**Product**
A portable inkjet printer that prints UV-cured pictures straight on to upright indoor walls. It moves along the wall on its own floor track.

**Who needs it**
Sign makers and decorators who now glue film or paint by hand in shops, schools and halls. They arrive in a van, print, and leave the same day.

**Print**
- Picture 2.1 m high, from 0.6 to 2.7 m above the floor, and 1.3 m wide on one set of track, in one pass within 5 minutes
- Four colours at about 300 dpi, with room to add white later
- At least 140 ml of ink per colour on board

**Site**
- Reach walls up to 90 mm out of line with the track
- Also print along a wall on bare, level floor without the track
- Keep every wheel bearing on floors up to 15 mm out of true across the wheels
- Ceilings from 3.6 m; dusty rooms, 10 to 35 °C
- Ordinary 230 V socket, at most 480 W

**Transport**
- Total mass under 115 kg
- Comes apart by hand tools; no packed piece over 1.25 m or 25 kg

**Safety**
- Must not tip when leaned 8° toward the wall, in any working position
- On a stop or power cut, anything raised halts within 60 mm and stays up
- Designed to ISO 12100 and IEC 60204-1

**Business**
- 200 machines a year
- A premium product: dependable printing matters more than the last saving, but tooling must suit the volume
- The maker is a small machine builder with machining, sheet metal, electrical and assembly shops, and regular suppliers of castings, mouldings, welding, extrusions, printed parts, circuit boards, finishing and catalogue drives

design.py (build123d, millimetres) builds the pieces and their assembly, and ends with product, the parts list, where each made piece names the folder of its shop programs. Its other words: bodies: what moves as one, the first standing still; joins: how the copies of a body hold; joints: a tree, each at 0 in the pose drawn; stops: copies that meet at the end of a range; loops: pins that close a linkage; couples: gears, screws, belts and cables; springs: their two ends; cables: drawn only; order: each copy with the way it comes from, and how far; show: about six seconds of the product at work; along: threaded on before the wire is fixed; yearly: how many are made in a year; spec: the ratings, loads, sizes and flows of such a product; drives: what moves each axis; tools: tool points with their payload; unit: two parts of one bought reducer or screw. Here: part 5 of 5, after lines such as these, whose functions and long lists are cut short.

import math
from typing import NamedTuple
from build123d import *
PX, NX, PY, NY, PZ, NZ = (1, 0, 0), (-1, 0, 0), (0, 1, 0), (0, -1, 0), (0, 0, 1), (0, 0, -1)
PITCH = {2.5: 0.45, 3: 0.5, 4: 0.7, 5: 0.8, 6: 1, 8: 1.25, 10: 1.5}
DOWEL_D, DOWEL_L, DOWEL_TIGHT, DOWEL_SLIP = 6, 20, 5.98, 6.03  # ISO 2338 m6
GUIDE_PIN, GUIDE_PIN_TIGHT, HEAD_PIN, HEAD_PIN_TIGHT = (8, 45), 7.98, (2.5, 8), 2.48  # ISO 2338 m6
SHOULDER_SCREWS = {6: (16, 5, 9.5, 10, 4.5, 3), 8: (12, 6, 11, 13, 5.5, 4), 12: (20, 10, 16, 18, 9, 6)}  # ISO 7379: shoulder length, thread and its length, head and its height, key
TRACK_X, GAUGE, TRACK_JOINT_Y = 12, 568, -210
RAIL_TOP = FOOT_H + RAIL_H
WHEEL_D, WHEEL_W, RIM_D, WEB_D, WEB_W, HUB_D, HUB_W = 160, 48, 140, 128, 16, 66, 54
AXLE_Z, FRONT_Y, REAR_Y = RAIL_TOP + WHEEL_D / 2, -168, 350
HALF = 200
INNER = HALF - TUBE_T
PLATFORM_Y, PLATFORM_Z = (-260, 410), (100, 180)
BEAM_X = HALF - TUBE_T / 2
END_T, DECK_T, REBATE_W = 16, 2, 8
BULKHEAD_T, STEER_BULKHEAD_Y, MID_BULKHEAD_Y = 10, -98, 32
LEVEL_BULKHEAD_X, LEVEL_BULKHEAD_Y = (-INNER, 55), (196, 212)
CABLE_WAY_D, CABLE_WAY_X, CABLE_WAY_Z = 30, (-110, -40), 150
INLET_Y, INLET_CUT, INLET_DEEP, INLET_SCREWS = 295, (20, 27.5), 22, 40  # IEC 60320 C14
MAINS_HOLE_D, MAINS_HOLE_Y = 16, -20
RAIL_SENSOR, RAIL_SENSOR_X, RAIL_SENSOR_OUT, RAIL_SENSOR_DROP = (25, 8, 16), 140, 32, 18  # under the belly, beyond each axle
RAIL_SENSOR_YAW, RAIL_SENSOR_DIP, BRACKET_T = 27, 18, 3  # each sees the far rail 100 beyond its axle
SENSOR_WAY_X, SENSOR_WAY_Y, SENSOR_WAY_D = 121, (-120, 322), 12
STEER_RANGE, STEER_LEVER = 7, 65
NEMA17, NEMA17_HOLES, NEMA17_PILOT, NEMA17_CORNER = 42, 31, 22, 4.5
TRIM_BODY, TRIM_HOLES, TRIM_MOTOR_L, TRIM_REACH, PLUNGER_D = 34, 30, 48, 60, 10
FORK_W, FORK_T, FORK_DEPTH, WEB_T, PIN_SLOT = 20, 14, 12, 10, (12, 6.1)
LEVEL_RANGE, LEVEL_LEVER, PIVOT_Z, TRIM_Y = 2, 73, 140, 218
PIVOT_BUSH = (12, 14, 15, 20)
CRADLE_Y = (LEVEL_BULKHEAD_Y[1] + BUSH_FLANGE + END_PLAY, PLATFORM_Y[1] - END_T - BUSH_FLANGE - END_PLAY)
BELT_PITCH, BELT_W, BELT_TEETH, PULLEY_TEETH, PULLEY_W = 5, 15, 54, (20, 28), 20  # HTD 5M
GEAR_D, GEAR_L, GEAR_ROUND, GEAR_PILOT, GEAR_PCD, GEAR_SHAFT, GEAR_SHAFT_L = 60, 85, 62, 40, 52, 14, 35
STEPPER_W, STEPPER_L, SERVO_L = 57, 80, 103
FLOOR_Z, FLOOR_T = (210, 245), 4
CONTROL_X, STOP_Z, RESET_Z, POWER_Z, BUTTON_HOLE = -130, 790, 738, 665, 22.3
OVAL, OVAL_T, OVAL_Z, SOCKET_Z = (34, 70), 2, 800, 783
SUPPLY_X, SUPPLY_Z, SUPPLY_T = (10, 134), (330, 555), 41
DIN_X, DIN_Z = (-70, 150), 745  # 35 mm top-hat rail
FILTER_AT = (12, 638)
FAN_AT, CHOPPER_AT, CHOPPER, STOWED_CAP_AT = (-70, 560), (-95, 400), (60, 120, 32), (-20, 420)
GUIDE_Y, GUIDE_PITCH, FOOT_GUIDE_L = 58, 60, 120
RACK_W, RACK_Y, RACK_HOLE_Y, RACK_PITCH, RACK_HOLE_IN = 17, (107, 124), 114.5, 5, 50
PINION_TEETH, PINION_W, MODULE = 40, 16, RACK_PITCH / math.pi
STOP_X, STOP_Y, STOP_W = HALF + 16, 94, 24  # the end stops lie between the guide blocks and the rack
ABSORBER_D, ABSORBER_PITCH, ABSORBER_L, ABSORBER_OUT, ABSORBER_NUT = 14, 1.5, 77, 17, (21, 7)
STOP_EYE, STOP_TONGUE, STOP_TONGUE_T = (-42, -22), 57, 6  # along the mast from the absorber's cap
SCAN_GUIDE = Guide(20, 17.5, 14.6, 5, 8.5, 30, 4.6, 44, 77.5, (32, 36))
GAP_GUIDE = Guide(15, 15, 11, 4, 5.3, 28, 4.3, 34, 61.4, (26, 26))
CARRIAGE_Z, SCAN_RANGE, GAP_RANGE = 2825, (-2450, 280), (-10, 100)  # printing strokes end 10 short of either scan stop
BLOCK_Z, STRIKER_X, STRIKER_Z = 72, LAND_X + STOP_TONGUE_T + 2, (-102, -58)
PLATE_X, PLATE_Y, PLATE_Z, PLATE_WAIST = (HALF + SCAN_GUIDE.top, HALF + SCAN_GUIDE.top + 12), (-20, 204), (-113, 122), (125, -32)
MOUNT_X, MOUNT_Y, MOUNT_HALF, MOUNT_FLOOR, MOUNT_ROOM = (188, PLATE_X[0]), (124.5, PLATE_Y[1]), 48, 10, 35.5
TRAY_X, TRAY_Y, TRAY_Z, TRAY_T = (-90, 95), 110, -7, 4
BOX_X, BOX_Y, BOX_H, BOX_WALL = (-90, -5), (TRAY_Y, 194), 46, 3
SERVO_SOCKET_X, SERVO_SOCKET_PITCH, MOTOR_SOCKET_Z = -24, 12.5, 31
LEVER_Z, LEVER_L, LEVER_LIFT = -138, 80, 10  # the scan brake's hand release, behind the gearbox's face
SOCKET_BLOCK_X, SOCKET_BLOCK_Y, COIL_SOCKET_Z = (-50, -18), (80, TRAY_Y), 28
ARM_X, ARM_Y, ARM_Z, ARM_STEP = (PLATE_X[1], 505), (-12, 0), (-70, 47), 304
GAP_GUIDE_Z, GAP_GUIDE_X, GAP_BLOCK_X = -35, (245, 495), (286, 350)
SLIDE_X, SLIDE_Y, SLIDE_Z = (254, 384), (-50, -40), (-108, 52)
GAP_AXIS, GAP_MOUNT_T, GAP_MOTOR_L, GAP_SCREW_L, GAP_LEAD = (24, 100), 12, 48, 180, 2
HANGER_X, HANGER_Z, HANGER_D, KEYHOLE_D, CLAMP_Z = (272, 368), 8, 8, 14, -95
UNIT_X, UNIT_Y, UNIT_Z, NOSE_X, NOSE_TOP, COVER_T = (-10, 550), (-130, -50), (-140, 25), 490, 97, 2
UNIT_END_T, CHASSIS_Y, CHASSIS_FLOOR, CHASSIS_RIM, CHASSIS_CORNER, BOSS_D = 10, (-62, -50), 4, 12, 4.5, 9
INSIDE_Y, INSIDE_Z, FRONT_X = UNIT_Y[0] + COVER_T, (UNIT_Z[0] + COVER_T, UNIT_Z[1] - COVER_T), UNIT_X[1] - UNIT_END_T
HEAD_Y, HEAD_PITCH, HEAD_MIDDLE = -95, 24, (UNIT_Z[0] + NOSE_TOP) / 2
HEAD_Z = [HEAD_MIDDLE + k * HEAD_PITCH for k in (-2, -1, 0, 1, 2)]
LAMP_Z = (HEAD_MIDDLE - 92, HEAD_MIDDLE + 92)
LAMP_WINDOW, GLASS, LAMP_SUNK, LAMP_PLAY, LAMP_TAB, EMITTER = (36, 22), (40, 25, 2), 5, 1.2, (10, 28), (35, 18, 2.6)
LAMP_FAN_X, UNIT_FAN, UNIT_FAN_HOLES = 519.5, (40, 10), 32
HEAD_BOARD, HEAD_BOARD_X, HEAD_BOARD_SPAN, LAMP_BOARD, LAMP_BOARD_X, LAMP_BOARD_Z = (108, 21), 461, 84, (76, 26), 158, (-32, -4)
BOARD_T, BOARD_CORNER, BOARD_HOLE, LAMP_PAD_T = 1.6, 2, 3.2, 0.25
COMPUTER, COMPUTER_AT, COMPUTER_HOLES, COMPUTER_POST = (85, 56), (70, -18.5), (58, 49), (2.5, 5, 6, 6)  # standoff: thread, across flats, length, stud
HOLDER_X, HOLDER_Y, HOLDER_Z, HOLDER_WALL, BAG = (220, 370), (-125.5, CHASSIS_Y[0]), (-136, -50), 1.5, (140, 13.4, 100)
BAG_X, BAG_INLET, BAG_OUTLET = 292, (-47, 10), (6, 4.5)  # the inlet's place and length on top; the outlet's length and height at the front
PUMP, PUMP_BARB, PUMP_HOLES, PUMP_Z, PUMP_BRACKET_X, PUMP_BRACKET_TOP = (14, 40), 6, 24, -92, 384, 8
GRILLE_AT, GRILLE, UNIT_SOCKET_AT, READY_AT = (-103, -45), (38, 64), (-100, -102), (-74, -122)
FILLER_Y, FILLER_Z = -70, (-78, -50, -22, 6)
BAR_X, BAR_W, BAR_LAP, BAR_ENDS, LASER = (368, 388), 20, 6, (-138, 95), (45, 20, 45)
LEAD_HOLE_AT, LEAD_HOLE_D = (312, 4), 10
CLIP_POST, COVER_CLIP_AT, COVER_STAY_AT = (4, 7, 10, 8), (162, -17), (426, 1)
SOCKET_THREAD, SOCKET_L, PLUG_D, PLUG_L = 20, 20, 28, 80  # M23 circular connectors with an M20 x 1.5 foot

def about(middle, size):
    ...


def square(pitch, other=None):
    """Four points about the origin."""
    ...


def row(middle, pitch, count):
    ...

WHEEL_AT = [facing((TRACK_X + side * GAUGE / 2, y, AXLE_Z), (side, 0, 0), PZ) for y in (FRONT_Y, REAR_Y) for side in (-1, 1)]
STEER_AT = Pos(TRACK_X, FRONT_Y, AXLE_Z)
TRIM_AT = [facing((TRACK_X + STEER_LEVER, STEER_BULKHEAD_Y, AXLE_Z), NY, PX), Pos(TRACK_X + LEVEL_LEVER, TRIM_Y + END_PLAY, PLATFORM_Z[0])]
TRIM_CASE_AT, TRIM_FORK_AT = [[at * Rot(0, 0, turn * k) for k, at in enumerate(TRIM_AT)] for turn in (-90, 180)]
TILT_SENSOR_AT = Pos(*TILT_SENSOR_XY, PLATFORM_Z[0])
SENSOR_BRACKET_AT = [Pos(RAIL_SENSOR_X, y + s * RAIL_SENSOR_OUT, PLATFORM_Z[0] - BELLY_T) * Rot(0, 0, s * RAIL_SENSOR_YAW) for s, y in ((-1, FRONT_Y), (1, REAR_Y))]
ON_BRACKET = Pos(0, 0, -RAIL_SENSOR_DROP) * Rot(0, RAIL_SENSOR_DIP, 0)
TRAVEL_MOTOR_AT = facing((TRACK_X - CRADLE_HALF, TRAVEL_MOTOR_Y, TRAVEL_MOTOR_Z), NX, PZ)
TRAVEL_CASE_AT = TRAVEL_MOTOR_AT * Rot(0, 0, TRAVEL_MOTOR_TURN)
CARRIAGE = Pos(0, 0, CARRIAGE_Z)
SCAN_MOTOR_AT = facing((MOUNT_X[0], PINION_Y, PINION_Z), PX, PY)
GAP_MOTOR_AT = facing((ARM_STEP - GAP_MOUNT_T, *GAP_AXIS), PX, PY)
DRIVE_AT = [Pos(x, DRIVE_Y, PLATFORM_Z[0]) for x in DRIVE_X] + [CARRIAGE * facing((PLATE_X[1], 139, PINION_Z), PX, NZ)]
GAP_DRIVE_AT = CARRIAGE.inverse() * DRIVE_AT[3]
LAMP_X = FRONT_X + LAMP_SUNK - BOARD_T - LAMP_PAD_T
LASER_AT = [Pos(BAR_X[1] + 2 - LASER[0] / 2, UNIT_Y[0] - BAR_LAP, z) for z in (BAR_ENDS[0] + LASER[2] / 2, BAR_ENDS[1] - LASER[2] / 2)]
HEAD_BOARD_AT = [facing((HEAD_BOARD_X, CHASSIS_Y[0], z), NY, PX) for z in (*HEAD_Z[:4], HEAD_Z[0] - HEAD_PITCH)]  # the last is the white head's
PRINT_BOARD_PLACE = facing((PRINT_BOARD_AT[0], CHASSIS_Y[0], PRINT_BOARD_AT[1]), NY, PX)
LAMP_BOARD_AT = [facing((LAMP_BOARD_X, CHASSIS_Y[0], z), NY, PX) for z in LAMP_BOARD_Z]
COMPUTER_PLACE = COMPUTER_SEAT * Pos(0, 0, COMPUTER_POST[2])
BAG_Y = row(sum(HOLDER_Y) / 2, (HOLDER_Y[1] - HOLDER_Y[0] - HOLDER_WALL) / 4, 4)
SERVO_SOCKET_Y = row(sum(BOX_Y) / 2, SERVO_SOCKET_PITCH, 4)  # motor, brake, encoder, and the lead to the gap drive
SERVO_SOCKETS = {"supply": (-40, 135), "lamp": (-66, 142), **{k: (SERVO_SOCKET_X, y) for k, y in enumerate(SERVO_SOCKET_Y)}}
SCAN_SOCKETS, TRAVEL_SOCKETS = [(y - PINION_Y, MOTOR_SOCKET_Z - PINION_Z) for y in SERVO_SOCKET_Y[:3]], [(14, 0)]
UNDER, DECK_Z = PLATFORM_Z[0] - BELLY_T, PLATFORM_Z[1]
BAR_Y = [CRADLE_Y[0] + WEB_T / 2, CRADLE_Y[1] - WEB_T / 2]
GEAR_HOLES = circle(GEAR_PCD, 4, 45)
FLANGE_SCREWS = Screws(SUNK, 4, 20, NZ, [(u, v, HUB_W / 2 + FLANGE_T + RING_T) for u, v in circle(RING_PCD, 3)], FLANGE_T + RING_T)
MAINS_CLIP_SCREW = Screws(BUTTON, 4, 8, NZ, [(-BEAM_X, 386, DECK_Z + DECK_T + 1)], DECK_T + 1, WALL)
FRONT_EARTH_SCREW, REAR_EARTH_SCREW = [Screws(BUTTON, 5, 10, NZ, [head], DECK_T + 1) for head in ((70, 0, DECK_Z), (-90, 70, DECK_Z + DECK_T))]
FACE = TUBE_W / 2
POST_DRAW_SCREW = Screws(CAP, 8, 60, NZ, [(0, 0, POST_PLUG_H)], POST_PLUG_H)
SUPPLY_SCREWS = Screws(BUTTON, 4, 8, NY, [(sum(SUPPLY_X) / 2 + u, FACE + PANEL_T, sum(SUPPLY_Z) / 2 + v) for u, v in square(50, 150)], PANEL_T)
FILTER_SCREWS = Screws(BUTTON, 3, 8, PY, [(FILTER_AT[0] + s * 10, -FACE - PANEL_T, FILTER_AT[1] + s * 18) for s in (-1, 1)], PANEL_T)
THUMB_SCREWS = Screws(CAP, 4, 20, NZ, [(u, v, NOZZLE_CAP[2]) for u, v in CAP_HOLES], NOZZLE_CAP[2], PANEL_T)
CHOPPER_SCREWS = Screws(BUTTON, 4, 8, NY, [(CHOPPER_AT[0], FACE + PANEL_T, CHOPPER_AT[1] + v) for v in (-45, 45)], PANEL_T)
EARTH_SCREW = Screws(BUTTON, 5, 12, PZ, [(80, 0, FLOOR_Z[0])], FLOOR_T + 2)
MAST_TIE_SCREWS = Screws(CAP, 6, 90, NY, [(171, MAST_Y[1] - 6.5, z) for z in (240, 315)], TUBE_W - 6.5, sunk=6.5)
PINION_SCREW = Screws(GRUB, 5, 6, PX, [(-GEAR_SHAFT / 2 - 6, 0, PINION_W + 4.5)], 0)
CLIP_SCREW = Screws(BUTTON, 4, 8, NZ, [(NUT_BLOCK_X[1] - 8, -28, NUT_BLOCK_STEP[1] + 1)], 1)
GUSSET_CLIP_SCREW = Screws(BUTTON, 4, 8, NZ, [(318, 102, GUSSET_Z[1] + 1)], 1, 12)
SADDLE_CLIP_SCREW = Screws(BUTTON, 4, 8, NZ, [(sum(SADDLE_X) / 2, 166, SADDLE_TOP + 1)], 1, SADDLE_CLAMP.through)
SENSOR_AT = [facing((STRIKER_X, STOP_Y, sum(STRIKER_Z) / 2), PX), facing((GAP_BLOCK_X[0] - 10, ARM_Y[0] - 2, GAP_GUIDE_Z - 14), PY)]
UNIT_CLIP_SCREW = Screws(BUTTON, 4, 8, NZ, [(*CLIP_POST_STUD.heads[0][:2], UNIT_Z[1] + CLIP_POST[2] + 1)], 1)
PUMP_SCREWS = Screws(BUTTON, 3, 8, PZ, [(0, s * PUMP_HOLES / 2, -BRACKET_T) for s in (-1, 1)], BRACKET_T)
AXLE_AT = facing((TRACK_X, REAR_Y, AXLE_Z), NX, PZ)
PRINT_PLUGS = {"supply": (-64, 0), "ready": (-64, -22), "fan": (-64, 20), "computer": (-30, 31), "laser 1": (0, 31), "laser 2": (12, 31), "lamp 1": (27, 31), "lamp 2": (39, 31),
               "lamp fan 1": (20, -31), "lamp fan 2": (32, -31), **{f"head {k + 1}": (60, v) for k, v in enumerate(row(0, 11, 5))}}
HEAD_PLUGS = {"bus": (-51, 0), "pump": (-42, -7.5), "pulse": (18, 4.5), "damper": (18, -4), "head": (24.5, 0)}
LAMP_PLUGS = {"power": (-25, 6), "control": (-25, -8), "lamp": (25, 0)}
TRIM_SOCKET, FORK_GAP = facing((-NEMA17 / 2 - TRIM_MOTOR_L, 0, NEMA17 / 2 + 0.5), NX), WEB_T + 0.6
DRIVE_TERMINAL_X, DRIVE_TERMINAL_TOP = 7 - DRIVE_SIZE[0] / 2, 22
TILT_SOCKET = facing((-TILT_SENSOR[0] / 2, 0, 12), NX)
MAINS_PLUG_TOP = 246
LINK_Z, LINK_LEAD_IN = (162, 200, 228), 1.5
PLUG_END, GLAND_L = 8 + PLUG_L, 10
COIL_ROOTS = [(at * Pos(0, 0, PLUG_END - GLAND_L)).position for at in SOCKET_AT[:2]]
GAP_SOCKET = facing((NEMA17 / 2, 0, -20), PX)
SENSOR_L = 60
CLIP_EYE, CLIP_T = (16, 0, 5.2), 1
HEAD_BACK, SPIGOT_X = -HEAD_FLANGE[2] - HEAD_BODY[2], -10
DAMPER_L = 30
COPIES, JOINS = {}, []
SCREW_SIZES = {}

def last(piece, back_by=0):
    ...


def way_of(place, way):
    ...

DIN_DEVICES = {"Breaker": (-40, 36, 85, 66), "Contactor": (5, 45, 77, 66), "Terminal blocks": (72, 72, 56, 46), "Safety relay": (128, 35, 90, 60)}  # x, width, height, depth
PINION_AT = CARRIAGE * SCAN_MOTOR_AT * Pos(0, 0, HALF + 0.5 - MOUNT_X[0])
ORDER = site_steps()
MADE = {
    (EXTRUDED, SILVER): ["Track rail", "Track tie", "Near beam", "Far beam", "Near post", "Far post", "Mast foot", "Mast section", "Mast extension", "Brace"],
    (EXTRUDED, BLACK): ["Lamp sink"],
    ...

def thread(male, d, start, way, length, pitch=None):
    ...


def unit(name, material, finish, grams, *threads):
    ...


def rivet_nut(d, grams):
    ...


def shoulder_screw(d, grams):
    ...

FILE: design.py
def standoff(d, flats, length, stud, grams):
    return unit(f"male-female hexagon standoff M{d} x {length} + {stud}, {flats} across flats, brass", "brass", "nickel", grams, thread(True, d, (0, 0, -1.5 * PITCH[d]), NZ, stud - 1.5 * PITCH[d]), thread(False, d, (0, 0, length), NZ, 2 * d))


def block_threads(guide):
    return [thread(False, guide.screw, (guide.top, u, v), NX, guide.screw + 1.5) for u, v in square(*guide.holes)]


TRAVEL_UNIT = "closed-loop stepper gearmotor 57 mm, 24 V, 1.2 N m, planetary gearbox 60 mm 16:1"
SCAN_UNIT = "servo gearmotor 60 mm, 24 V 200 W, 0.64 N m, encoder, spring-applied brake 1.3 N m with hand release, planetary gearbox 16:1"
TRIM_UNIT = "worm screw jack actuator 2 kN, 20:1, Tr10 x 2, self-locking, stroke 18 with limit switches, fork end, stepper motor NEMA 17, 24 V, 0.4 N m, absolute encoder"
GAP_UNIT = "lead screw stepper motor NEMA 17 x 48 with encoder, 24 V, Tr8 x 2, 180 long, with nut"
RACK_SET = "rack and pinion set, pitch 5, rack 17 x 17 x 800, pinion 40 teeth"
DRIVE_UNIT = "closed-loop stepper drive 24 V 5 A, CAN, keyed plug-in terminals"
FRONT_WHEEL, DRIVE_WHEEL = "polyurethane wheel 160 x 48 on a polyamide centre, ball bearing seats 42", "polyurethane wheel 160 x 48 on a polyamide centre, keyed bore 15"
STOP_UNIT, POWER_UNIT = "emergency stop switch 22 mm, yellow collar, red mushroom 30 mm, 2 NC", "mains power switch 22 mm, latching, 2 poles, 250 V 10 A, raised lit lens"
GEAR_THREADS = [thread(False, 5, (u, v, 0), NZ, 12) for u, v in GEAR_HOLES]
BARREL_THREAD = thread(True, 22, (0, 0, 0), NZ, 14, 1)
FINE_THREADS = {
    "Carriage plate": {"threads": [thread(False, 8, (PLATE_X[0], STOP_Y, sum(STRIKER_Z) / 2), PX, PLATE_X[1] - PLATE_X[0], 1)]},
    "Gap arm": {"threads": [thread(False, 8, (SENSOR_AT[1].position.X, ARM_Y[0], SENSOR_AT[1].position.Z), PY, ARM_Y[1] - ARM_Y[0], 1)]},
    "Stop block": {"threads": [thread(False, ABSORBER_D, (STOP_X, 0, STOP_EYE[0]), PZ, STOP_EYE[1] - STOP_EYE[0], ABSORBER_PITCH)]},
}
BOUGHT = {
    "Dowel": {"bought": f"ISO2338 {DOWEL_D}x{DOWEL_L}"},
    "Guide pin": {"bought": f"ISO2338 {GUIDE_PIN[0]}x{GUIDE_PIN[1]}"},
    "Head pin": {"bought": f"ISO2338 {HEAD_PIN[0]}x{HEAD_PIN[1]}"},
    "Sensor nut": {"bought": "ISO4035 M8x1"},
    "Absorber nut": {"bought": f"ISO4035 M{ABSORBER_D}x{ABSORBER_PITCH}"},
    **{f"Nut M{d}": {"bought": f"ISO4032 M{d}"} for d in (3, 4, 5)},
    "Bearing inner ring": {"bought": "BEARING 6004"},
    "Bearing outer ring": {"bought": "BEARING 6004"},
    "Foot": unit("rubber foot 30 x 10 with a steel insert, for an M4 screw", "rubber", "black rubber", 11),
    "Shock absorber": unit("hydraulic shock absorber M14 x 1.5, stroke 12, 31 J", "steel", "blackened steel", 65, thread(True, ABSORBER_D, (0, 0, -ABSORBER_OUT), NZ, ABSORBER_L - 6, ABSORBER_PITCH)),
    "Flush rivet nut": rivet_nut(MAST_TIE_SCREWS.d, 4),
    "Post rivet nut": rivet_nut(POST_DRAW_SCREW.d, 6),
    "King pin bush": unit("flanged plain bush 16 x 18 x 17, flange 24, plastic", "PA6", "dark grey plastic", 2),
    "Pivot bush": unit("flanged plain bush 12 x 14 x 15, flange 20, plastic", "PA6", "dark grey plastic", 1),
    "Shoulder screw": shoulder_screw(PIVOT_BUSH[0], 43),
    "Jack pin": shoulder_screw(DOWEL_D, 7),
    "Hanger screw": shoulder_screw(HANGER_D, 12),
    "Thumb screw": unit("knurled thumb screw M4 x 20, with collar, head 16 x 9.5", "steel", "zinc steel", 9, thread(True, THUMB_SCREWS.d, (0, 0, 0), NZ, THUMB_SCREWS.length)),
    "Computer standoff": standoff(*COMPUTER_POST, 1),

    "Clip post": standoff(*CLIP_POST, 3.6),
    "Wheel key": unit("parallel key DIN 6885 A 5 x 5 x 40", "steel", "steel", 8),
    "Pulley key": unit("parallel key DIN 6885 A 6 x 6 x 18", "steel", "steel", 5),
    "Wheel washer": unit("large washer 6.4 x 24 x 2", "steel", "blackened steel", 6),
    "Front wheel": unit(FRONT_WHEEL, "PA6", "#dfe6ec plastic", 440, *[thread(False, 4, (x, y, HUB_W / 2), NZ, 9.4) for x, y, _ in FLANGE_SCREWS.heads]),
    "Front tread": unit(FRONT_WHEEL, "TPU", "#6f7174 plastic", 265),
    "Drive wheel": unit(DRIVE_WHEEL, "PA6", "#dfe6ec plastic", 500),
    "Drive tread": unit(DRIVE_WHEEL, "TPU", "#6f7174 plastic", 265),
    "Trim motor": unit(TRIM_UNIT, "steel", "black paint", 600, *[thread(False, 4, (u, v, 0), PZ, 8) for u, v in square(TRIM_HOLES)]),
    "Trim plunger": unit(TRIM_UNIT, "stainless steel", "stainless steel", 55, thread(False, SHOULDER_SCREWS[DOWEL_D][1], (0, -FORK_GAP / 2, TRIM_REACH), NY, (FORK_W - FORK_GAP) / 2)),
    "Travel gearbox": unit(TRAVEL_UNIT, "aluminium", "aluminium", 1000, *GEAR_THREADS),
    "Travel motor": unit(TRAVEL_UNIT, "steel", "black paint", 950),
    "Travel shaft": unit(TRAVEL_UNIT, "steel", "steel", 100),
    "Scan gearbox": unit(SCAN_UNIT, "aluminium", "aluminium", 1000, *GEAR_THREADS),
    "Scan motor": unit(SCAN_UNIT, "steel", "black paint", 1400),
    "Scan shaft": unit(SCAN_UNIT, "steel", "steel", 100),
    "Brake lever": unit(SCAN_UNIT, "steel", "blackened steel", 80),
    "Motor pulley": unit("timing pulley HTD 5M, 20 teeth, 15 mm belt, bore 14, keyway", "aluminium", "aluminium", 30, thread(False, 4, (-7, 0, PULLEY_W / 2), NX, 7)),
    "Axle pulley": unit("timing pulley HTD 5M, 28 teeth, 15 mm belt, bore 20, keyway", "aluminium", "aluminium", 60, thread(False, 4, (-10, 0, PULLEY_W / 2), NX, 10)),
    "Timing belt": {**unit("timing belt HTD 5M, 15 wide, endless, 270 long, 54 teeth", "rubber", "black rubber", 14), "flexible": True},
    "Stepper drive": unit(DRIVE_UNIT, "aluminium", "#1f6fa8 paint", 250),
    "Drive terminals": unit(DRIVE_UNIT, "PA6", "green plastic", 30),
    "Servo drive": unit("servo drive 24 V, 12 A, 30 A peak, CAN, two-channel safe torque off, safe brake output, RS-422 encoder output", "aluminium", "black paint", 130),
    "Mains inlet": unit("IEC appliance inlet C14, 10 A 250 V, screwed, with insulating shroud", "PA6", "black plastic", 12),
    "Mains plug": unit("IEC cord connector C13, 10 A 250 V", "PVC", "black plastic", 35),
    "Link socket": unit("blind-mate rack connector, socket with an insert that floats 1.5, 3 mains + 2 x 30 A + 6 signal contacts", "PBT-GF30", "dark grey plastic", 90),
    "Link plug": unit("blind-mate rack connector, plug, 3 mains + 2 x 30 A + 6 signal contacts", "PBT-GF30", "dark grey plastic", 90),
    "Power supply": unit("enclosed power supply 100-240 V to 24 V 600 W, 25 A, 225 x 124 x 41", "aluminium", "aluminium", 1300, *[thread(False, 4, (x, FACE, z), NY, 7) for x, _, z in SUPPLY_SCREWS.heads]),
    "DIN rail": unit("top-hat rail 35 x 7.5, 220 long", "steel", "zinc steel", 75),
    "Breaker": unit("circuit breaker, 2 poles, 6 A 250 V, for top-hat rail", "PA6", "light grey plastic", 240),
    "Contactor": unit("safety contactor 25 A, coil 24 V, for top-hat rail", "PA6", "dark grey plastic", 300),
    "Terminal blocks": unit("fused terminal block set, 12 ways, 32 A, for top-hat rail", "PA6", "grey plastic", 180),
    "Safety relay": unit("safety relay 24 V, two channels, monitored reset, 4 contacts 6 A, for top-hat rail", "PA6", "#e8b820 plastic", 180),
    "Line filter": unit("mains filter 250 V 6 A", "steel", "zinc steel", 130, *[thread(False, 3, (x, -FACE, z), PY, 7) for x, _, z in FILTER_SCREWS.heads]),
    "Brake chopper": unit("brake chopper 24 V, 100 W, with resistor and thermal cut-out, 120 x 60 x 32", "aluminium", "black anodised", 380, *[thread(False, 4, (x, FACE, z), NY, 7) for x, _, z in CHOPPER_SCREWS.heads]),
    "Cabinet fan": unit("axial fan 60 x 60 x 25, 24 V 2 W", "PBT-GF30", "black plastic", 55),
    "Unit fan": unit("axial fan 40 x 40 x 10, 24 V 2 W, 17 m3/h", "PBT-GF30", "black plastic", 15),
    "Stop switch": unit(STOP_UNIT, "PA6", "#e8b820 plastic", 35, BARREL_THREAD),
    "Stop mushroom": unit(STOP_UNIT, "PA6", "#c01824 plastic", 10),
    "Reset button": unit("panel push button 22 mm, momentary, 5 A", "PA6", "black plastic", 22, BARREL_THREAD),
    "Power button": unit(POWER_UNIT, "PA6", "black plastic", 24, BARREL_THREAD),
    "Power lens": unit(POWER_UNIT, "PC", "white plastic", 3),
    "Ready button": unit("panel push button 16 mm, momentary, lit 24 V", "PC", "#a8d848 plastic", 12, thread(True, 16, (0, 0, 0), NZ, 14, 1)),
    "Panel nut": unit("panel nut M22 x 1", "brass", "nickel", 6, thread(False, 22, (0, 0, 0), PZ, 4, 1)),
    "Earth terminal": unit("ring terminal M5, 2.5 mm2", "copper", "tin", 2),
    "Socket": unit("circular connector M23, panel socket, 12 poles, 4 x 28 A + 8 x 7 A", "zinc", "black paint", 55, thread(True, SOCKET_THREAD, (0, 0, 0), NZ, 8, 1.5), thread(True, 23, (0, 0, 6), PZ, 14, 1)),
    "Plug": unit("circular connector M23, keyed cable plug, 12 poles, 4 x 28 A + 8 x 7 A", "zinc", "black paint", 120, thread(False, 23, (0, 0, 8), PZ, 12, 1)),
    "Coiled cable": {**unit("coiled cable, polyurethane, 2 x 2.5 mm2 + 1.5 mm2 + 3 x 0.25 mm2 + CAN pair", "TPU", "black rubber", 850), "flexible": True},
    "Foot guide rail": unit("profile rail 20, 120 long", "bearing steel", "#4a4a4c steel", 265),
    "Guide rail": unit("profile rail 20, 700 long, ends ground for butting", "bearing steel", "#4a4a4c steel", 1545),
    "Long guide rail": unit("profile rail 20, 800 long, ends ground for butting", "bearing steel", "#4a4a4c steel", 1770),
    "Scan block": unit("profile rail carriage 20, standard, sealed, 17.8 kN", "bearing steel", "ground steel", 300, *block_threads(SCAN_GUIDE)),
    "Gap rail": unit("profile rail 15, 250 long", "bearing steel", "ground steel", 360),
    "Gap block": unit("profile rail carriage 15, standard, sealed, 11.4 kN", "bearing steel", "ground steel", 180, *block_threads(GAP_GUIDE)),
    "Rack": unit("rack, pitch 5, 17 x 17 x 700, ends cut for butting", "steel", "blackened steel", 1400),
    "Long rack": unit(RACK_SET, "steel", "blackened steel", 1600),
    "Pinion": unit(RACK_SET, "steel", "steel", 410, thread(False, 5, (-7, 0, PINION_SCREW.heads[0][2]), NX, 7)),
    "Gap motor": unit(GAP_UNIT, "steel", "black paint", 340, *[thread(False, 3, (u, v, 0), NZ, 5) for u, v in square(NEMA17_HOLES)]),
    "Lead screw": unit(GAP_UNIT, "stainless steel", "stainless steel", 65, thread(True, 8, (0, 0, 3), PZ, GAP_SCREW_L - 3, GAP_LEAD)),
    "Lead nut": unit(GAP_UNIT, "brass", "brass", 14, thread(False, 8, (0, 0, -10), PZ, 15, GAP_LEAD)),
    "Home sensor": unit("inductive proximity sensor M8 x 1, 24 V, 3 mm on steel and aluminium", "brass", "nickel", 16, thread(True, 8, (0, 0, 0), PZ, SENSOR_L - 6, 1)),
    "Rail sensor": unit("miniature laser reflex sensor with background suppression, 20 to 300 mm, 24 V", "ABS", "black plastic", 10),
    "Inclinometer": unit("two-axis inclinometer, 0.01 degrees, 24 V, CAN", "aluminium", "black paint", 70),
    "Cable clip": unit("P-clip 8 mm", "stainless steel", "stainless steel", 3),
    "Status lamp": unit("signal lamp 34 x 22, orange LED 24 V", "PC", "#f0805a plastic", 8),
    "Print head": unit("piezo inkjet print head, 384 nozzles, 300 dpi, heated, with thermistor", "stainless steel", "stainless steel", 70),
    "Damper": unit("membrane ink damper with filter and fill switch, holds -10 mbar, UV-proof", "PP", "black plastic", 8),
    "Ink pump": unit("solenoid diaphragm pump 24 V 2 W, 50 microlitres a stroke, 0.3 bar, shut at rest, UV-proof", "PP", "black plastic", 25, *[thread(False, PUMP_SCREWS.d, (u, v, 0), PZ, 6) for u, v, _ in PUMP_SCREWS.heads]),
    "Ink bag": unit("ink bag 160 ml, opaque, filled with UV ink", "PP", "#b8bcc0 plastic", 185),
    "Ink filler": unit("ink filler valve with cap, M8", "PP", "black plastic", 3, thread(True, 8, (0, 0, 0), NZ, 10)),
    "Lamp pad": unit("thermal pad, insulating, glass-reinforced, 41 x 38 x 0.25", "silicone", "grey rubber", 1),
    "LED array": unit("UV LED array 395 nm on a copper core, 30 lensed LEDs, 34 V 2 A, 27 W of light, with thermal cut-out and leads", "copper", "white paint", 28),
    "Lamp glass": unit("quartz window 40 x 25 x 2", "glass", "clear", 4),
    "Computer": unit("single-board computer, 4 cores 1.5 GHz, 4 GB, 256 GB, wireless, 5 V 3 A", "FR4", "green plastic", 50),
    "Laser sensor": unit("laser distance sensor 200 +- 80 mm, 24 V", "aluminium", "black paint", 75),
    "Grommet": unit("rubber grommet for a 10 mm hole", "rubber", "black rubber", 1),
    "Belly grommet": unit("rubber grommet for a 10 mm hole in a 5 mm wall", "rubber", "black rubber", 1),
    "Mains grommet": unit("rubber grommet for a 16 mm hole in a 4 mm wall", "rubber", "black rubber", 1),
}


def at(body, point, way, frame=None):
    """A point of a cable and its direction there; on the carriage and the print unit z counts from the carriage's middle."""
    frame = frame or (CARRIAGE if body in ("carriage", "print unit") else Location())
    return [body, [round(v, 2) for v in (frame * Pos(*point)).position], way_of(frame, tuple(Vector(way).normalized()))]


def cable(d, finish, body, *points):
    """Each point is (x, y, z, direction); one on another body names it first."""
    return {"d": d, "finish": finish, "through": [at(p[0], p[1:4], p[4]) if isinstance(p[0], str) else at(body, p[:3], p[3]) for p in points]}


def plug_on(place, uv, sense):
    """Where a lead meets a board of the print unit, leaving it (NY) or arriving (PY)."""
    return (*(place * Pos(*uv, BOARD_T)).position, sense)


def from_print_board(plug):
    return plug_on(PRINT_BOARD_PLACE, PRINT_PLUGS[plug], NY)


def on(place, sense, point=(0, 0, 0)):
    """Where a lead meets a socket or a sensor; point and sense count in its place."""
    return (*(place * Pos(*point)).position, way_of(place, sense))


def to_nose(y, z):
    """Over the ink bags, in a lane of its own."""
    return (HOLDER_X[0], y, z, PX), (HOLDER_X[1] - 30, y, z, PX)


def pair(d, body, apart, *points, pins=None):
    """A red and a black wire side by side; pins: the way their first terminals lie apart, if it is another."""
    ways = [pins or apart] + [apart] * (len(points) - 1)
    return [cable(d, finish, body, *[(*(Vector(p[:3]) + Vector(way) * (s * max(1, d / 2 + 0.2))), p[3]) for p, way in zip(points, ways)]) for s, finish in ((-1, RED), (1, TUBE))]


def terminal(drive, along, sense):
    """A screw terminal of one of the four stepper drives."""
    place = (*DRIVE_AT[:3], GAP_DRIVE_AT)[drive]
    return (*(place * Pos(DRIVE_TERMINAL_X, along, DRIVE_TERMINAL_TOP)).position, sense)


def in_clip(screw, sense, side=1):
    """Both ends of the eye of a P-clip whose lead runs along x or y."""
    eye = Vector(screw.heads[0]) + Vector(side * CLIP_EYE[0] * abs(sense[1]), side * CLIP_EYE[0] * abs(sense[0]), CLIP_EYE[2] - CLIP_T)
    return [(*(eye + Vector(sense) * along), sense) for along in (-5, 5)]


def through_way(k, y, sense, aside=0):
    return CABLE_WAY_X[k] + aside, y, CABLE_WAY_Z, sense


# Rails
#   230 V, 6 A: inlet, rack connector, two-pole breaker, two-pole power switch, filter, supply. Earth goes to a stud on each deck, the cabinet's stud, the earth block, and the cases of filter and supply, one on each panel.
#     Threads and screw seats are masked in anodising, so that the screws bond frame, panels and mast to those studs.
#   24 V, 25 A, from the supply through fused terminals, in two rails; an upward printing stroke takes 18 A of it, and 470 W from the mains:
#     logic, fused 8 A, 5.3 A at most: drives' logic 0.4, brake 0.3, safety relay and contactor 0.2, sensors and cabinet fan 0.2, print unit 4.2 with five heads;
#     power, fused 20 A, through the contactor: all motors, the brake chopper and the lamps, which are lit only at steady speed.
#   Both rails and the CAN bus go down the rack connector to the platform, and up the coiled cable (power and return 2.5 mm2, logic 1.5) to the carriage and on to the print unit.
#     22.4 V or more arrive there; lamp current, firing voltage, 5 V and 3.3 V are regulated from it, and each branch has its own fuse on its board.
# Stop: the stop button's two contacts drop the safety relay until reset is pressed. It opens the contactor and, by three cores of the coil, takes away both torque enables of the servo drive,
#   the brake's own feed and the lamps' enable. So the brake falls and the lamps go out whatever a sinking carriage feeds back, and the carriage stands within 50 mm.
# Loads, each motor with its encoder in its lead
#   steering jack 1.5 A: stepper drive 1. Travel motor 4 A and both rail sensors: stepper drive 2. Levelling jack 1.5 A and inclinometer: stepper drive 3.
#   scan motor 7 A going up, limited to 17 A, and its brake: servo drive, which sends its encoder's A and B on to the print board; that fires on every 68th count of 1.25 micrometres.
#   gap motor 2 A, gap and scan home sensors: stepper drive 4. Lamps 3.2 A each: lamp boards. Each head with its heater, ink pump and fill switch 0.63 A: head boards.
#   computer 0.7 A, unit fans 0.25 A, lasers 0.12 A, ready button: print board. Cabinet fan: fused terminals.
LEAD, WIRE, RED, EARTH, TUBE = "black rubber", "grey plastic", "red plastic", "green plastic", "black plastic"
LINK_LOW, LINK_HIGH, SUPPLY_TOP, BLOCKS_LOW, BLOCKS_HIGH = LINK_Z[0], LINK_Z[2], SUPPLY_Z[1] - 18, DIN_Z - 28, DIN_Z + 28
FAR_BULKHEAD, NEAR_BULKHEAD, SENSOR_BACK = MID_BULKHEAD_Y + BULKHEAD_T / 2, STEER_BULKHEAD_Y + BULKHEAD_T / 2, (-RAIL_SENSOR[0] / 2, 0, 0)
RELAY_LOW, RELAY_HIGH = about(DIN_Z, DIN_DEVICES["Safety relay"][2])
MAINS_LEAD = cable(7, "#f05a1e plastic", "track", ("platform", -BEAM_X, INLET_Y, MAINS_PLUG_TOP, PZ), ("platform", -184, 320, 271, PY), ("platform", -190, 346, 240, NZ),
                   *[("platform", *p) for p in in_clip(MAINS_CLIP_SCREW, PY, -1)], ("platform", -150, 466, 162, (2, 2, -1.3)),
                   (57, 670, 4, (0, 1, 0)), (20, 742, 4, NX), (-150, 700, 4, (-3, -1, 0)), (-200, 735, 4, PY), (-111, 806, 4, (4, 1, 0)), (40, 795, 4, PX),
                   (150, 818, 52, (2, 1, 1)), (215, 862, 55, (3, 2, 0)), (246, 890, 54, (3, 4, -0.4)), (266, 922, 30, (1, 2, -2)), (330, 1000, 4, (1, 1, 0)))
PLATFORM_CABLES = [
    cable(7, WIRE, "platform", (-BEAM_X, INLET_Y, DECK_Z + DECK_T - INLET_DEEP, NZ), (-BEAM_X - 5, INLET_Y - 25, 136, NY), (-BEAM_X - 5, 5, PIVOT_Z, NY), (-INNER, MAINS_HOLE_Y, PIVOT_Z, PX), (-72, -10, 132, PX), (-42, 0, LINK_LOW, PZ)),
    cable(6, RED, "platform", (-10, 0, LINK_LOW, NZ), (-10, -22, 140, NY), (-29, -41, 131, NX), (-48, -22, 127, PY), through_way(1, FAR_BULKHEAD, PY, -7), (-56, 62, 148, PY), terminal(1, -36, NZ)),
    cable(3.5, EARTH, "platform", (-30, 6, LINK_LOW, NZ), (-33, 20, 150, PY), through_way(1, FAR_BULKHEAD, PY, 6), (-44, 66, 170, (-2, 1, 1)), (REAR_EARTH_SCREW.heads[0][0] + 21, REAR_EARTH_SCREW.heads[0][1], DECK_Z - 2.5, NX)),
    cable(3.5, EARTH, "platform", (4, 6, LINK_LOW, NZ), (19, 6, 147, PX), (34, 3, 161, PZ), (FRONT_EARTH_SCREW.heads[0][0] - 21, 0, DECK_Z - DECK_T - 2.5, PX)),
    cable(5, RED, "platform", terminal(1, -22, PZ), (-100, 98, 150, NX), terminal(0, -22, NZ)),
    cable(5, RED, "platform", terminal(1, -10, PZ), (-20, 110, 150, PX), terminal(2, -10, NZ)),
    cable(5, WIRE, "platform", terminal(0, -32, PZ), (-125, 62, 148, (1, -2, 0)), through_way(0, FAR_BULKHEAD, NY), through_way(0, NEAR_BULKHEAD, NY), (-86, -118, 154, PX), on(TRIM_CASE_AT[0] * TRIM_SOCKET, NZ)),
    cable(5, WIRE, "platform", terminal(2, 36, PZ), (52, 160, 150, PX), (104, 172, 136, (1, 1, -2)), (114, 204, 106, PY), (114, 292, 106, PY), (100, 307, 114, (-2, 0, 1)), on(TRIM_CASE_AT[1] * TRIM_SOCKET, NZ)),
    cable(5, WIRE, "platform", terminal(1, 36, PZ), (-48, 174, 148, (1, 2, 0.4)), through_way(1, LEVEL_BULKHEAD_Y[0], PY), ("cradle", CABLE_WAY_X[1], BAR_Y[0] + 2, CABLE_WAY_Z, PY), ("cradle", -20, 238, 158, PX),
          ("cradle", 62, 240, 158, PX), ("cradle", 79, 256.5, 155, PY), ("cradle", *on(TRAVEL_CASE_AT, PZ, (*TRAVEL_SOCKETS[0], -GEAR_L - STEPPER_L)))),
    cable(3.5, WIRE, "platform", terminal(2, -36, PZ), (42, 85, 142, PX), (82, 88, 142, PX), (97, 90, 127, NZ), on(TILT_SENSOR_AT * TILT_SOCKET, NZ)),
    cable(3, LEAD, "platform", on(SENSOR_BRACKET_AT[0] * ON_BRACKET, NX, SENSOR_BACK), (118, -176, 85, PY), (SENSOR_WAY_X, SENSOR_WAY_Y[0] - 12, 81, PY), (SENSOR_WAY_X, SENSOR_WAY_Y[0], UNDER - 2, PZ),
          (SENSOR_WAY_X, SENSOR_WAY_Y[0], 112, PZ), (SENSOR_WAY_X, STEER_BULKHEAD_Y - 4, AXLE_Z, PY), (SENSOR_WAY_X, FAR_BULKHEAD + 5, AXLE_Z, PY), (110, 100, 156, (-1, 2, 0)), (50, 132, 160, NX), (-40, 133, 146, NX), terminal(1, 15, NZ)),
    cable(3, LEAD, "platform", on(SENSOR_BRACKET_AT[1] * ON_BRACKET, NX, SENSOR_BACK), (118, 358, 85, NY), (SENSOR_WAY_X, SENSOR_WAY_Y[1] + 12, 81, NY), (SENSOR_WAY_X, SENSOR_WAY_Y[1], UNDER - 2, PZ),
          (SENSOR_WAY_X, SENSOR_WAY_Y[1], PLATFORM_Z[0], PZ), (SENSOR_WAY_X, SENSOR_WAY_Y[1] - 12, 112, NY), (SENSOR_WAY_X, 270, 105, NY), (SENSOR_WAY_X, 200, 105, NY), (118, 166, 136, (-1, -2, 4)), (70, 144, 160, NX), (-40, 143, 146, NX), terminal(1, 25, NZ)),
]
CABINET_CABLES = [
    cable(7, WIRE, "platform", (-42, 0, LINK_HIGH, PZ), (-42, 0, DIN_Z - 42.5, PZ)),
    cable(6, WIRE, "platform", (-44, 2, DIN_Z + 42.5, PZ), (-65, 2, 809, NX), (-86, 6, 788, NZ), (-86, 14, 690, NZ), (-108, 16, POWER_Z + 2, NX), (CONTROL_X, -8, POWER_Z, NY)),
    cable(6, WIRE, "platform", (CONTROL_X + 9.5, -14, POWER_Z, PX), (FILTER_AT[0] - 22, -24, FILTER_AT[1] + 15, PX)),
    cable(6, WIRE, "platform", (FILTER_AT[0] + 10, -24, FILTER_AT[1] - 30, NZ), (25, 8, SUPPLY_TOP, NZ)),
    cable(3.5, EARTH, "platform", (EARTH_SCREW.heads[0][0] - 21, 0, FLOOR_Z[0] + FLOOR_T + 2.5, NX), (36, -6, 234, (-1, -0.2, 1.5)), (-10, -10, 256, NX), (-32, -8, LINK_HIGH, NZ)),
    cable(3.5, EARTH, "platform", (EARTH_SCREW.heads[0][0] + 21, 0, FLOOR_Z[0] + FLOOR_T + 3.5, PX), (145, 10, 275, PZ), (145, 20, 620, PZ), (104, 26, RELAY_LOW, PZ), (104, 26, BLOCKS_LOW, PZ)),
    cable(3.5, EARTH, "platform", (108, 6, BLOCKS_LOW, NZ), (108, -2, RELAY_LOW - 8, (0, -1, -2)), (84, -31, FILTER_AT[1] + 15, NX), (FILTER_AT[0] + 22, -31, FILTER_AT[1] + 15, NX)),
    cable(5, RED, "platform", (CHOPPER_AT[0] + CHOPPER[0] / 2, 28, CHOPPER_AT[1] + 40, PX), (-20, 14, 500, (1, -0.3, 3)), (30, 10, 630, (1, 0, 2)), (58, 12, BLOCKS_LOW, PZ)),
    cable(8, RED, "platform", (100, 8, SUPPLY_TOP, PZ), (100, 14, BLOCKS_LOW, PZ)),
    cable(4.5, RED, "platform", (46, 12, BLOCKS_LOW, NZ), (30, 12, 688, NX), (14, 12, DIN_Z - 38.5, PZ)),
    cable(4.5, RED, "platform", (14, 12, DIN_Z + 38.5, PZ), (30, 12, 801, PX), (46, 12, BLOCKS_HIGH, NZ)),
    cable(8, RED, "platform", (72, 12, BLOCKS_LOW, NZ), (72, -20, 610, NZ), (60, -20, 330, NZ), (0, 0, LINK_HIGH, NZ)),
    cable(8, RED, "platform", (90, 20, BLOCKS_HIGH, PZ), (50, 24, 820, NX), (-70, 24, 820, NX), (-130, 12, 788, (-8, -2, -2)), (-INNER, 2, SOCKET_Z, NX), (8 - HALF - OVAL_T, 0, SOCKET_Z, NX)),
    cable(4, WIRE, "platform", (CONTROL_X + 9.5, -8, STOP_Z, PX), (-70, -14, 822, PX), (110, -10, 822, PX), (136, -2, RELAY_HIGH, NZ)),
    cable(4, WIRE, "platform", (CONTROL_X + 9.5, -14, RESET_Z, PX), (-50, -28, 682, PX), (112, -20, 680, PX), (136, -2, RELAY_LOW, PZ)),
    cable(4, WIRE, "platform", (120, 4, RELAY_HIGH, PZ), (102, 2, 808, NX), (14, -2, 806, NX), (-6, -4, DIN_Z + 38.5, NZ)),
    cable(4.5, WIRE, "platform", (134, 20, RELAY_HIGH, PZ), (118, 20, 806, NX), (102, 20, RELAY_HIGH, NZ), (102, 20, BLOCKS_HIGH, NZ)),
    *pair(1.5, "platform", PY, (FAN_AT[0] + 30, 28, FAN_AT[1], PX), (40, 32, 580, (2, 0, 1)), (86, 26, BLOCKS_LOW, PZ)),
]
BLOCK_Y, SERVO_TOP = sum(SOCKET_BLOCK_Y) / 2, TRAY_Z + TRAY_T + 22
CARRIAGE_CABLES = [
    *[cable(3, RED, "carriage", (SOCKET_BLOCK_X[0] + 8, BLOCK_Y, COIL_SOCKET_Z + dz, PX), (SOCKET_BLOCK_X[0] + 18, BLOCK_Y + 10, COIL_SOCKET_Z + dz, PY), (-36, 123, COIL_SOCKET_Z + dz + 4, (-1, 3, 0)),
            (SERVO_SOCKETS["supply"][0], SERVO_SOCKETS["supply"][1] + dz, SERVO_TOP, NZ)) for dz in (-1.5, 1.5)],
    *[cable(3.5, finish, "carriage", (SERVO_SOCKET_X, y, SERVO_TOP, PZ), (SERVO_SOCKET_X + 12, y, MOTOR_SOCKET_Z, PX), (MOUNT_X[0] - GEAR_L - SERVO_L, y, MOTOR_SOCKET_Z, PX)) for y, finish in zip(SERVO_SOCKET_Y, (RED, WIRE, WIRE))],
    *pair(1.5, "carriage", PY, (*SERVO_SOCKETS["lamp"], SERVO_TOP, PZ), (-74, 142, 28, NX), (BOX_X[0] + 6, 142, 25, (-2, 0, -1))),
    cable(8, LEAD, "carriage", (*SERVO_SOCKETS[3], SERVO_TOP, PZ), (*SERVO_SOCKETS[3], TRAY_Z + TRAY_T + BOX_H + 10, PZ), *in_clip(SADDLE_CLIP_SCREW, PX), (150, 184, 100, (8, 0, 1)), (260, 182, 127, PX), (289, 180, 101, NZ), terminal(3, 41, NX)),
    cable(4, LEAD, "carriage", terminal(3, -40, PX), (284, 80, 86, NY), on(GAP_MOTOR_AT * GAP_SOCKET, NZ)),
    cable(3, LEAD, "carriage", on(SENSOR_AT[0], PZ, (0, 0, SENSOR_L)), (283, STOP_Y, -66, PZ), (283, STOP_Y, -5, PZ), (284, 108, 55, PZ), terminal(3, -25, NX)),
    cable(3, LEAD, "carriage", on(SENSOR_AT[1], PZ, (0, 0, SENSOR_L)), (284, 62, -27, PZ), (288, 72, 15, (0, 1, 1)), (288, 122, 55, PZ), terminal(3, -15, NX)),
    cable(8, LEAD, "print unit", ("carriage", *terminal(3, 15, PX)), ("carriage", 293, 146, 52, (0, -1, -2)), ("carriage", 289, 128, 16, (0, -1, -2)), *[("carriage", *p) for p in in_clip(GUSSET_CLIP_SCREW, PX)],
          ("carriage", 410, 112, 8, (3, -1, 1)), (425, 65, 62, (-1, -2, 1)), (378, 18, 82, (-1, -1.5, 0.3)), *in_clip(CLIP_SCREW, NY),
          (362, -72, 104, (-0.5, -2, 1)), (310, -98, 124, NX), (200, -102, 110, (-5, -0.3, -1)), (50, -117, 52, (-5, -0.4, -1.8)), *in_clip(UNIT_CLIP_SCREW, NX, -1), (-84, -110, -6, (-3, 0.5, -3)), (-128, -100, -72, NZ), (UNIT_X[0] - PLUG_END, *UNIT_SOCKET_AT, PX)),
]
HEAD_REAR, LASER_BACK, COVER_LANE = FRONT_X + HEAD_BACK, (BAR_X[1] + 2 - LASER[0], UNIT_Y[0] - BAR_LAP - LASER[1] / 2), INSIDE_Y + CLIP_EYE[2]
LAMP_TAB_AT = [(LAMP_X + LAMP_PAD_T, HEAD_Y, z + s * (LAMP_TAB[1] - 3), PX) for s, z in zip((1, -1), LAMP_Z)]
BUS_LANES, FILLER_LANES = row(-76, 2.5, 4), row(-109, 5.5, 4)
UNIT_CABLES = [
    cable(6, RED, "print unit", (UNIT_X[0] + 8, UNIT_SOCKET_AT[0], UNIT_SOCKET_AT[1] - 4, PX), (36, -94, -101, (3, 2, 1)), plug_on(PRINT_BOARD_PLACE, PRINT_PLUGS["supply"], PY)),
    *[cable(3.5, RED, "print unit", (UNIT_X[0] + 8, UNIT_SOCKET_AT[0], UNIT_SOCKET_AT[1] + 2 + 4 * k, PX), (60, -92, -70 + 6 * k, (3, 0, 2)), (118, -89, z + 2, (3, 0, 1)), plug_on(LAMP_BOARD_AT[k], LAMP_PLUGS["power"], PY)) for k, z in enumerate(LAMP_BOARD_Z)],
    *[cable(2, WIRE, "print unit", from_print_board(f"lamp {k + 1}"), (140 + 8 * k, -78 - 2 * k, -47 + 12 * k, (-1, 0, 1 + k)), plug_on(LAMP_BOARD_AT[k], LAMP_PLUGS["control"], PY)) for k in (0, 1)],
    *[wire for dz in (-2, 2) for wire in pair(1.2, "print unit", PZ, plug_on(Pos(0, 0, dz) * PRINT_BOARD_PLACE, PRINT_PLUGS["ready"], NY), (42, -80, -116 + dz, NX), (UNIT_X[0] + 28, READY_AT[0], READY_AT[1] + dz, NX))],
    *pair(1.2, "print unit", PZ, from_print_board("fan"), (42, -82, -65, NX), (UNIT_X[0] + UNIT_END_T + UNIT_FAN[1], GRILLE_AT[0] + 19, GRILLE_AT[1] - 13, NX), pins=PX),
    *pair(2, "print unit", PX, from_print_board("computer"), (80, -82, -48, (-1, 0, 1)), plug_on(COMPUTER_PLACE, (0, -22), PY)),
    *[cable(1.5, WIRE, "print unit", from_print_board(f"head {k + 1}"), (190, y, from_print_board(f"head {k + 1}")[2], PX), (204, y, from_print_board(f"head {k + 1}")[2] + 14, PZ), (204, y, -4, PZ), *to_nose(y, 12), (PUMP_BRACKET_X + 6, y, 12, PX),
            *[(402, y, v, NZ) for v in (0, z + 12) if k < 3], plug_on(HEAD_BOARD_AT[k], HEAD_PLUGS["bus"], PY)) for k, (y, z) in enumerate(zip(BUS_LANES, HEAD_Z))],
    *[cable(1.5, WIRE, "print unit", plug_on(HEAD_BOARD_AT[k], HEAD_PLUGS[plug], NY), (HEAD_REAR, y, z + HEAD_PLUGS[plug][1], PX)) for k, z in enumerate(HEAD_Z[:4]) for plug, y in (("head", -78), ("pulse", -84))],
    *[cable(1.5, WIRE, "print unit", plug_on(place, HEAD_PLUGS["damper"], NY), on(place, PZ, (*HEAD_PLUGS["damper"], 30))) for place in HEAD_BOARD_AT[:4]],
    *[cable(1.5, WIRE, "print unit", (PUMP_BRACKET_X + BRACKET_T + PUMP[0], y, PUMP_Z - 8, PX), (426 - 3 * k, -76 + k, min(z - 16, -84), PZ), *[(426 - 3 * k, -76 + k, z - 18, PZ)] * (k > 0), plug_on(HEAD_BOARD_AT[k], HEAD_PLUGS["pump"], PY))
      for k, (y, z) in enumerate(zip(BAG_Y, HEAD_Z))],
    *pair(1.6, "print unit", PY, plug_on(LAMP_BOARD_AT[0], LAMP_PLUGS["lamp"], NY), (200, -84, -14, (1, 0, 3)), *to_nose(-84, 12), (390, -109, 12, PX), (408, -109, -6, NZ), (408, -109, -66, NZ), (440, -104, -86, PX), LAMP_TAB_AT[0], pins=PZ),
    *pair(1.6, "print unit", PY, plug_on(LAMP_BOARD_AT[1], LAMP_PLUGS["lamp"], NY), (198, -88, 8, (2, 0, 1)), *to_nose(-88, 16), (486, HEAD_Y, 16, PX), (502, HEAD_Y, 31, PZ), (518, HEAD_Y, LAMP_TAB_AT[1][2], PX), LAMP_TAB_AT[1], pins=PZ),
    *pair(1.2, "print unit", PY, from_print_board("lamp fan 1"), (156, -92, -92, (1, 0, 2)), *to_nose(-92, 12), (390, -121, 12, PX), (408, -121, -6, NZ), (410, -122, -84, NZ), (440, -120, LAMP_Z[0], PX), (LAMP_FAN_X - UNIT_FAN[0] / 2, -119, LAMP_Z[0], PX), pins=PX),
    *pair(1.2, "print unit", PY, from_print_board("lamp fan 2"), (166, -96, -92, (1, 0, 2)), *to_nose(-96, 16), (496, -119, 17, PX), (LAMP_FAN_X, -119, LAMP_Z[1] - UNIT_FAN[0] / 2, PZ), pins=PX),

    *[cable(3.5, LEAD, "print unit", from_print_board(f"laser {k + 1}"), (120 + 12 * k, -104, -56, NY), (132 + 6 * k, -124, -34, (1, 0, 4)), *[(COVER_CLIP_AT[0] + along, COVER_LANE, COVER_CLIP_AT[1] + CLIP_EYE[0] + 1.8 * s, PX) for along in (-5, 5)],
            (298, -112, LEAD_HOLE_AT[1] + 1.8 * s, PX), (LEAD_HOLE_AT[0], INSIDE_Y + 1.5, LEAD_HOLE_AT[1] + 1.8 * s, NY), (LEAD_HOLE_AT[0], UNIT_Y[0] - 1.5, LEAD_HOLE_AT[1] + 1.8 * s, NY),
            (320, -146, LEAD_HOLE_AT[1] + 20 * s, (0, 0, s)), (328, -146, z - 17 * s, (0, 0, s)), (*LASER_BACK, z, PX)) for k, (s, z) in enumerate(((1, LASER_AT[1].position.Z), (-1, LASER_AT[0].position.Z)))],
]
INLET_X, BAG_FLOOR, PUMP_X, PUMP_PORTS = BAG_X + BAG_INLET[0], HOLDER_Z[0] + HOLDER_WALL, PUMP_BRACKET_X + BRACKET_T + PUMP[0] / 2, about(PUMP_Z, PUMP[1] + 2 * PUMP_BARB)
# Each pump tops up its damper when the fill switch asks; run on, it primes the head and purges it into the nozzle cap. Its strokes count what is left in the bag.
INK_TUBES = [
    *[cable(4, TUBE, "print unit", (UNIT_X[0] + 18, FILLER_Y, z, PX), (22, (FILLER_Y + lane) / 2, z, NY), (38, lane, z, PX), (200, lane, -10, PX), (*(Vector(INLET_X, y, -10) - Vector(24, y - lane).normalized() * 14), (24, y - lane, 0)),
            (INLET_X, y, BAG_FLOOR + BAG[2] + BAG_INLET[1], NZ)) for y, lane, z in zip(BAG_Y, FILLER_LANES, FILLER_Z)],
    *[cable(4, TUBE, "print unit", (BAG_X + BAG[0] / 2 + BAG_OUTLET[0], y, BAG_FLOOR + BAG_OUTLET[1], PX), (PUMP_X - 12, y, BAG_FLOOR + BAG_OUTLET[1], PX), (PUMP_X, y, PUMP_PORTS[0], PZ)) for y in BAG_Y],
    *[cable(4, TUBE, "print unit", (PUMP_X, y, PUMP_PORTS[1], PZ), bend, (HEAD_REAR - DAMPER_L, HEAD_Y + SPIGOT_X, z, PX))
      for y, z, bend in zip(BAG_Y, HEAD_Z, ((410, -116, -51, PX), (414, -102, -46, PX), (420, -97, -27, (3, -0.6, 1)), (408, -89, -22, (1, -0.5, 1.5))))],
]
CABLES = [MAINS_LEAD, *PLATFORM_CABLES, *CABINET_CABLES, *CARRIAGE_CABLES, *UNIT_CABLES, *INK_TUBES]


BODY_NAMES = ["track", "platform", "steering beam", "steer plunger", "near wheel", "far wheel", "cradle", "level plunger", "travel pulley", "drive axle", "carriage", "pinion", "brake lever", "print unit", "lead screw"]
TRAVEL_RANGE = (-1050, 500)  # as far as the two track lengths reach; a rail sensor that loses the rail, 100 ahead of its axle, ends the run within 60
STEER_STROKE, LEVEL_STROKE = 9, 2.7  # where the jacks' own limit switches are set; their absolute encoders need no homing
STEER_PIN, LEVEL_PIN = [list((place * Pos(0, 0, TRIM_REACH)).position) for place in TRIM_AT]


def joint(name, kind, on, moves, point, axis, span=None, **more):
    return {"name": name, "type": kind, "on": on, "moves": moves, "at": list(point), "axis": list(axis), **({"range": list(span)} if span else {}), **more}


product = {
    "name": "Vertical UV inkjet wall printer",
    "yearly": 200,
    "pieces": {
        **{name: {"folder": name.lower().replace(" ", "_"), "material": material, "finish": finish, **FINE_THREADS.get(name, {})} for (material, finish), names in MADE.items() for name in names},
        **BOUGHT,
        **{name: {"bought": f"{kind} M{d}x{length}"} for name, (kind, d, length) in SCREW_SIZES.items()},
    },
    "bodies": {body: [f"{piece}-{k + 1}" for piece, copies in COPIES.items() for k, (on, _) in enumerate(copies) if on == body] for body in BODY_NAMES},
    "joins": JOINS,
    "joints": [
        joint("travel", "slide", "track", "platform", (TRACK_X, REAR_Y, RAIL_TOP), PY, TRAVEL_RANGE, lifts_off=True),  # it rolls on four wheels, on any length of track or on the bare floor
        joint("steer", "hinge", "platform", "steering beam", STEER_AT.position, PZ, (-STEER_RANGE, STEER_RANGE)),  # the whole range is for the bare floor, with the guide flanges off
        joint("steer actuator", "slide", "platform", "steer plunger", STEER_PIN, NY, (-STEER_STROKE, STEER_STROKE)),
        joint("near wheel", "hinge", "steering beam", "near wheel", WHEEL_AT[0].position, NX),
        joint("far wheel", "hinge", "steering beam", "far wheel", WHEEL_AT[1].position, NX),
        joint("level", "hinge", "platform", "cradle", (TRACK_X, sum(CRADLE_Y) / 2, PIVOT_Z), PY, (-LEVEL_RANGE, LEVEL_RANGE)),  # fits the rear axle to a twist in the floor, so that all four wheels bear
        joint("level actuator", "slide", "platform", "level plunger", LEVEL_PIN, PZ, (-LEVEL_STROKE, LEVEL_STROKE)),
        joint("drive axle", "hinge", "cradle", "drive axle", AXLE_AT.position, NX),
        joint("travel pulley", "hinge", "cradle", "travel pulley", TRAVEL_MOTOR_AT.position, NX),
        joint("scan", "slide", "platform", "carriage", (PLATE_X[0], GUIDE_Y, CARRIAGE_Z), PZ, SCAN_RANGE),  # at its lowest the unit just clears the far wheel's flange, with nozzles 260 above the track
        joint("pinion", "hinge", "carriage", "pinion", PINION_AT.position, PX),
        joint("brake release", "hinge", "carriage", "brake lever", (CARRIAGE * SCAN_MOTOR_AT * Pos(0, 0, LEVER_Z)).position, NY, (0, LEVER_LIFT), holds_by=["Scan motor-1", "Brake lever-1"]),
        joint("gap", "slide", "carriage", "print unit", (sum(GAP_BLOCK_X) / 2, SLIDE_Y[1], CARRIAGE_Z + GAP_GUIDE_Z), PX, GAP_RANGE),
        joint("lead screw", "hinge", "carriage", "lead screw", (CARRIAGE * GAP_MOTOR_AT).position, PX),
    ],
    "stops": [
        {"joint": "scan", "at": SCAN_RANGE[0], "between": ["Striker-1", "Shock absorber-1"]},
        {"joint": "scan", "at": SCAN_RANGE[1], "between": ["Striker-1", "Shock absorber-2"]},
        {"joint": "gap", "at": GAP_RANGE[0], "between": ["Nut block-1", "Gap motor mount-1"]},
        {"joint": "gap", "at": GAP_RANGE[1], "between": ["Gap slide-1", last("Guide pin")]},
    ],
    "loops": [
        {"type": "slot", "between": ["steering beam", "steer plunger"], "at": STEER_PIN, "axis": list(PZ), "along": list(PX)},
        {"type": "slot", "between": ["cradle", "level plunger"], "at": LEVEL_PIN, "axis": list(PY), "along": list(PX)},
    ],
    "couples": [
        {"follows": "drive axle", "drive": "travel", "friction": True, "between": ["Drive tread-1", "Track rail-1"]},
        {"follows": "near wheel", "drive": "travel", "friction": True, "between": ["Front tread-1", "Track rail-1"]},
        {"follows": "far wheel", "drive": "travel", "friction": True, "between": ["Front tread-2", "Track rail-2"]},
        {"follows": "travel pulley", "drive": "drive axle", "between": ["Motor pulley-1", "Axle pulley-1"], "belt": "Timing belt-1"},
        {"follows": "pinion", "drive": "scan", "ratio": 360 / (PINION_TEETH * RACK_PITCH), "between": ["Pinion-1", "Long rack-1"], "unit": True},  # it runs on over the three racks below
        {"follows": "lead screw", "drive": "gap", "ratio": -360 / GAP_LEAD, "between": ["Lead screw-1", "Lead nut-1"], "unit": True},
    ],
    # The coil is a cable that hangs in a loop when the carriage is low, and stretches to 2.3 m; it carries power and bus from the cabinet to the carriage, and no load
    "springs": [{"copy": "Coiled cable-1", "from": ["platform", list(COIL_ROOTS[0])], "to": ["carriage", list(COIL_ROOTS[1])]}],
    # Travel: 0.55 N m at speed, 22.4:1, on the 80 mm wheel radius. Thrust takes weight off the driven axle, which then grips for 82 N or more: the drive ramps at 0.4 m/s2, which asks 75 N.
    # Steer: it prints toward -y, where the flanges lead and it aligns itself; running back it is steered by the two lasers' distance to the wall.
    # Level: the inclinometer shows where the platform begins to follow the jack, which is where all four wheels bear. It also stops the machine if that leans 2 degrees.
    # Jacks: 2 kN at 1 mm/s, on levers of 65 (current limited) and 73 mm. The level jack has 110 N m to hold at most, and locks itself.
    # Scan: 0.64 N m, 16:1, on the 31.8 mm pinion; its peak is what the supply gives. The brake holds 650 N, and the chopper takes 70 W on the way down.
    #   Below the cabinet's top the drive stops at 150 N over what the carriage asks. An overrun brings an absorber 4 J, and 7.5 J more if the drive pushes on, of the 31 that it takes.
    "drives": [
        {"joint": "travel", "by": ["Travel motor-1", "Travel shaft-1"], "rated": 125, "peak": 180, "speed": 200, "acceleration": 400},
        {"joint": "steer", "by": ["Trim motor-1", "Trim plunger-1"], "rated": 40, "peak": 60, "speed": 0.9},
        {"joint": "level", "by": ["Trim motor-2", "Trim plunger-2"], "rated": 140, "peak": 140, "speed": 0.8},
        {"joint": "scan", "by": ["Scan motor-1", "Scan shaft-1"], "rated": 290, "peak": 450, "speed": 600, "brake": True},
        {"joint": "gap", "by": ["Gap motor-1", "Lead screw-1"], "rated": 100, "peak": 200, "speed": 20},
    ],
    "tools": [{"on": "Head plate-1", "at": [UNIT_X[1], HEAD_Y, CARRIAGE_Z + HEAD_MIDDLE], "payload_kg": 1.5}],
    "cables": CABLES,  # each is the sheath of all the cores that go that way, or an ink tube
    "order": ORDER,
    "show": [
        {"move": {"gap": 60, "steer": 0.3, "level": 0.1}, "seconds": 0.8},
        {"move": {"scan": -1500, "steer": 0, "level": 0}, "seconds": 2.5, "steady": True},
        {"move": {"travel": -130, "gap": 40}, "seconds": 1.4},
        {"move": {"scan": 0}, "seconds": 2.5, "steady": True},
        {"move": {"travel": -260, "gap": 0}, "seconds": 1.4},
    ],
    # With this mast it tips over its treads' edges toward the wall at 10 degrees as drawn, at 9.3 with the unit at the top and run out, and at 15.5 with the carriage parked low, as it is moved.
    "spec": {"grams": 102000, "volts": 230, "watts": 480},
}
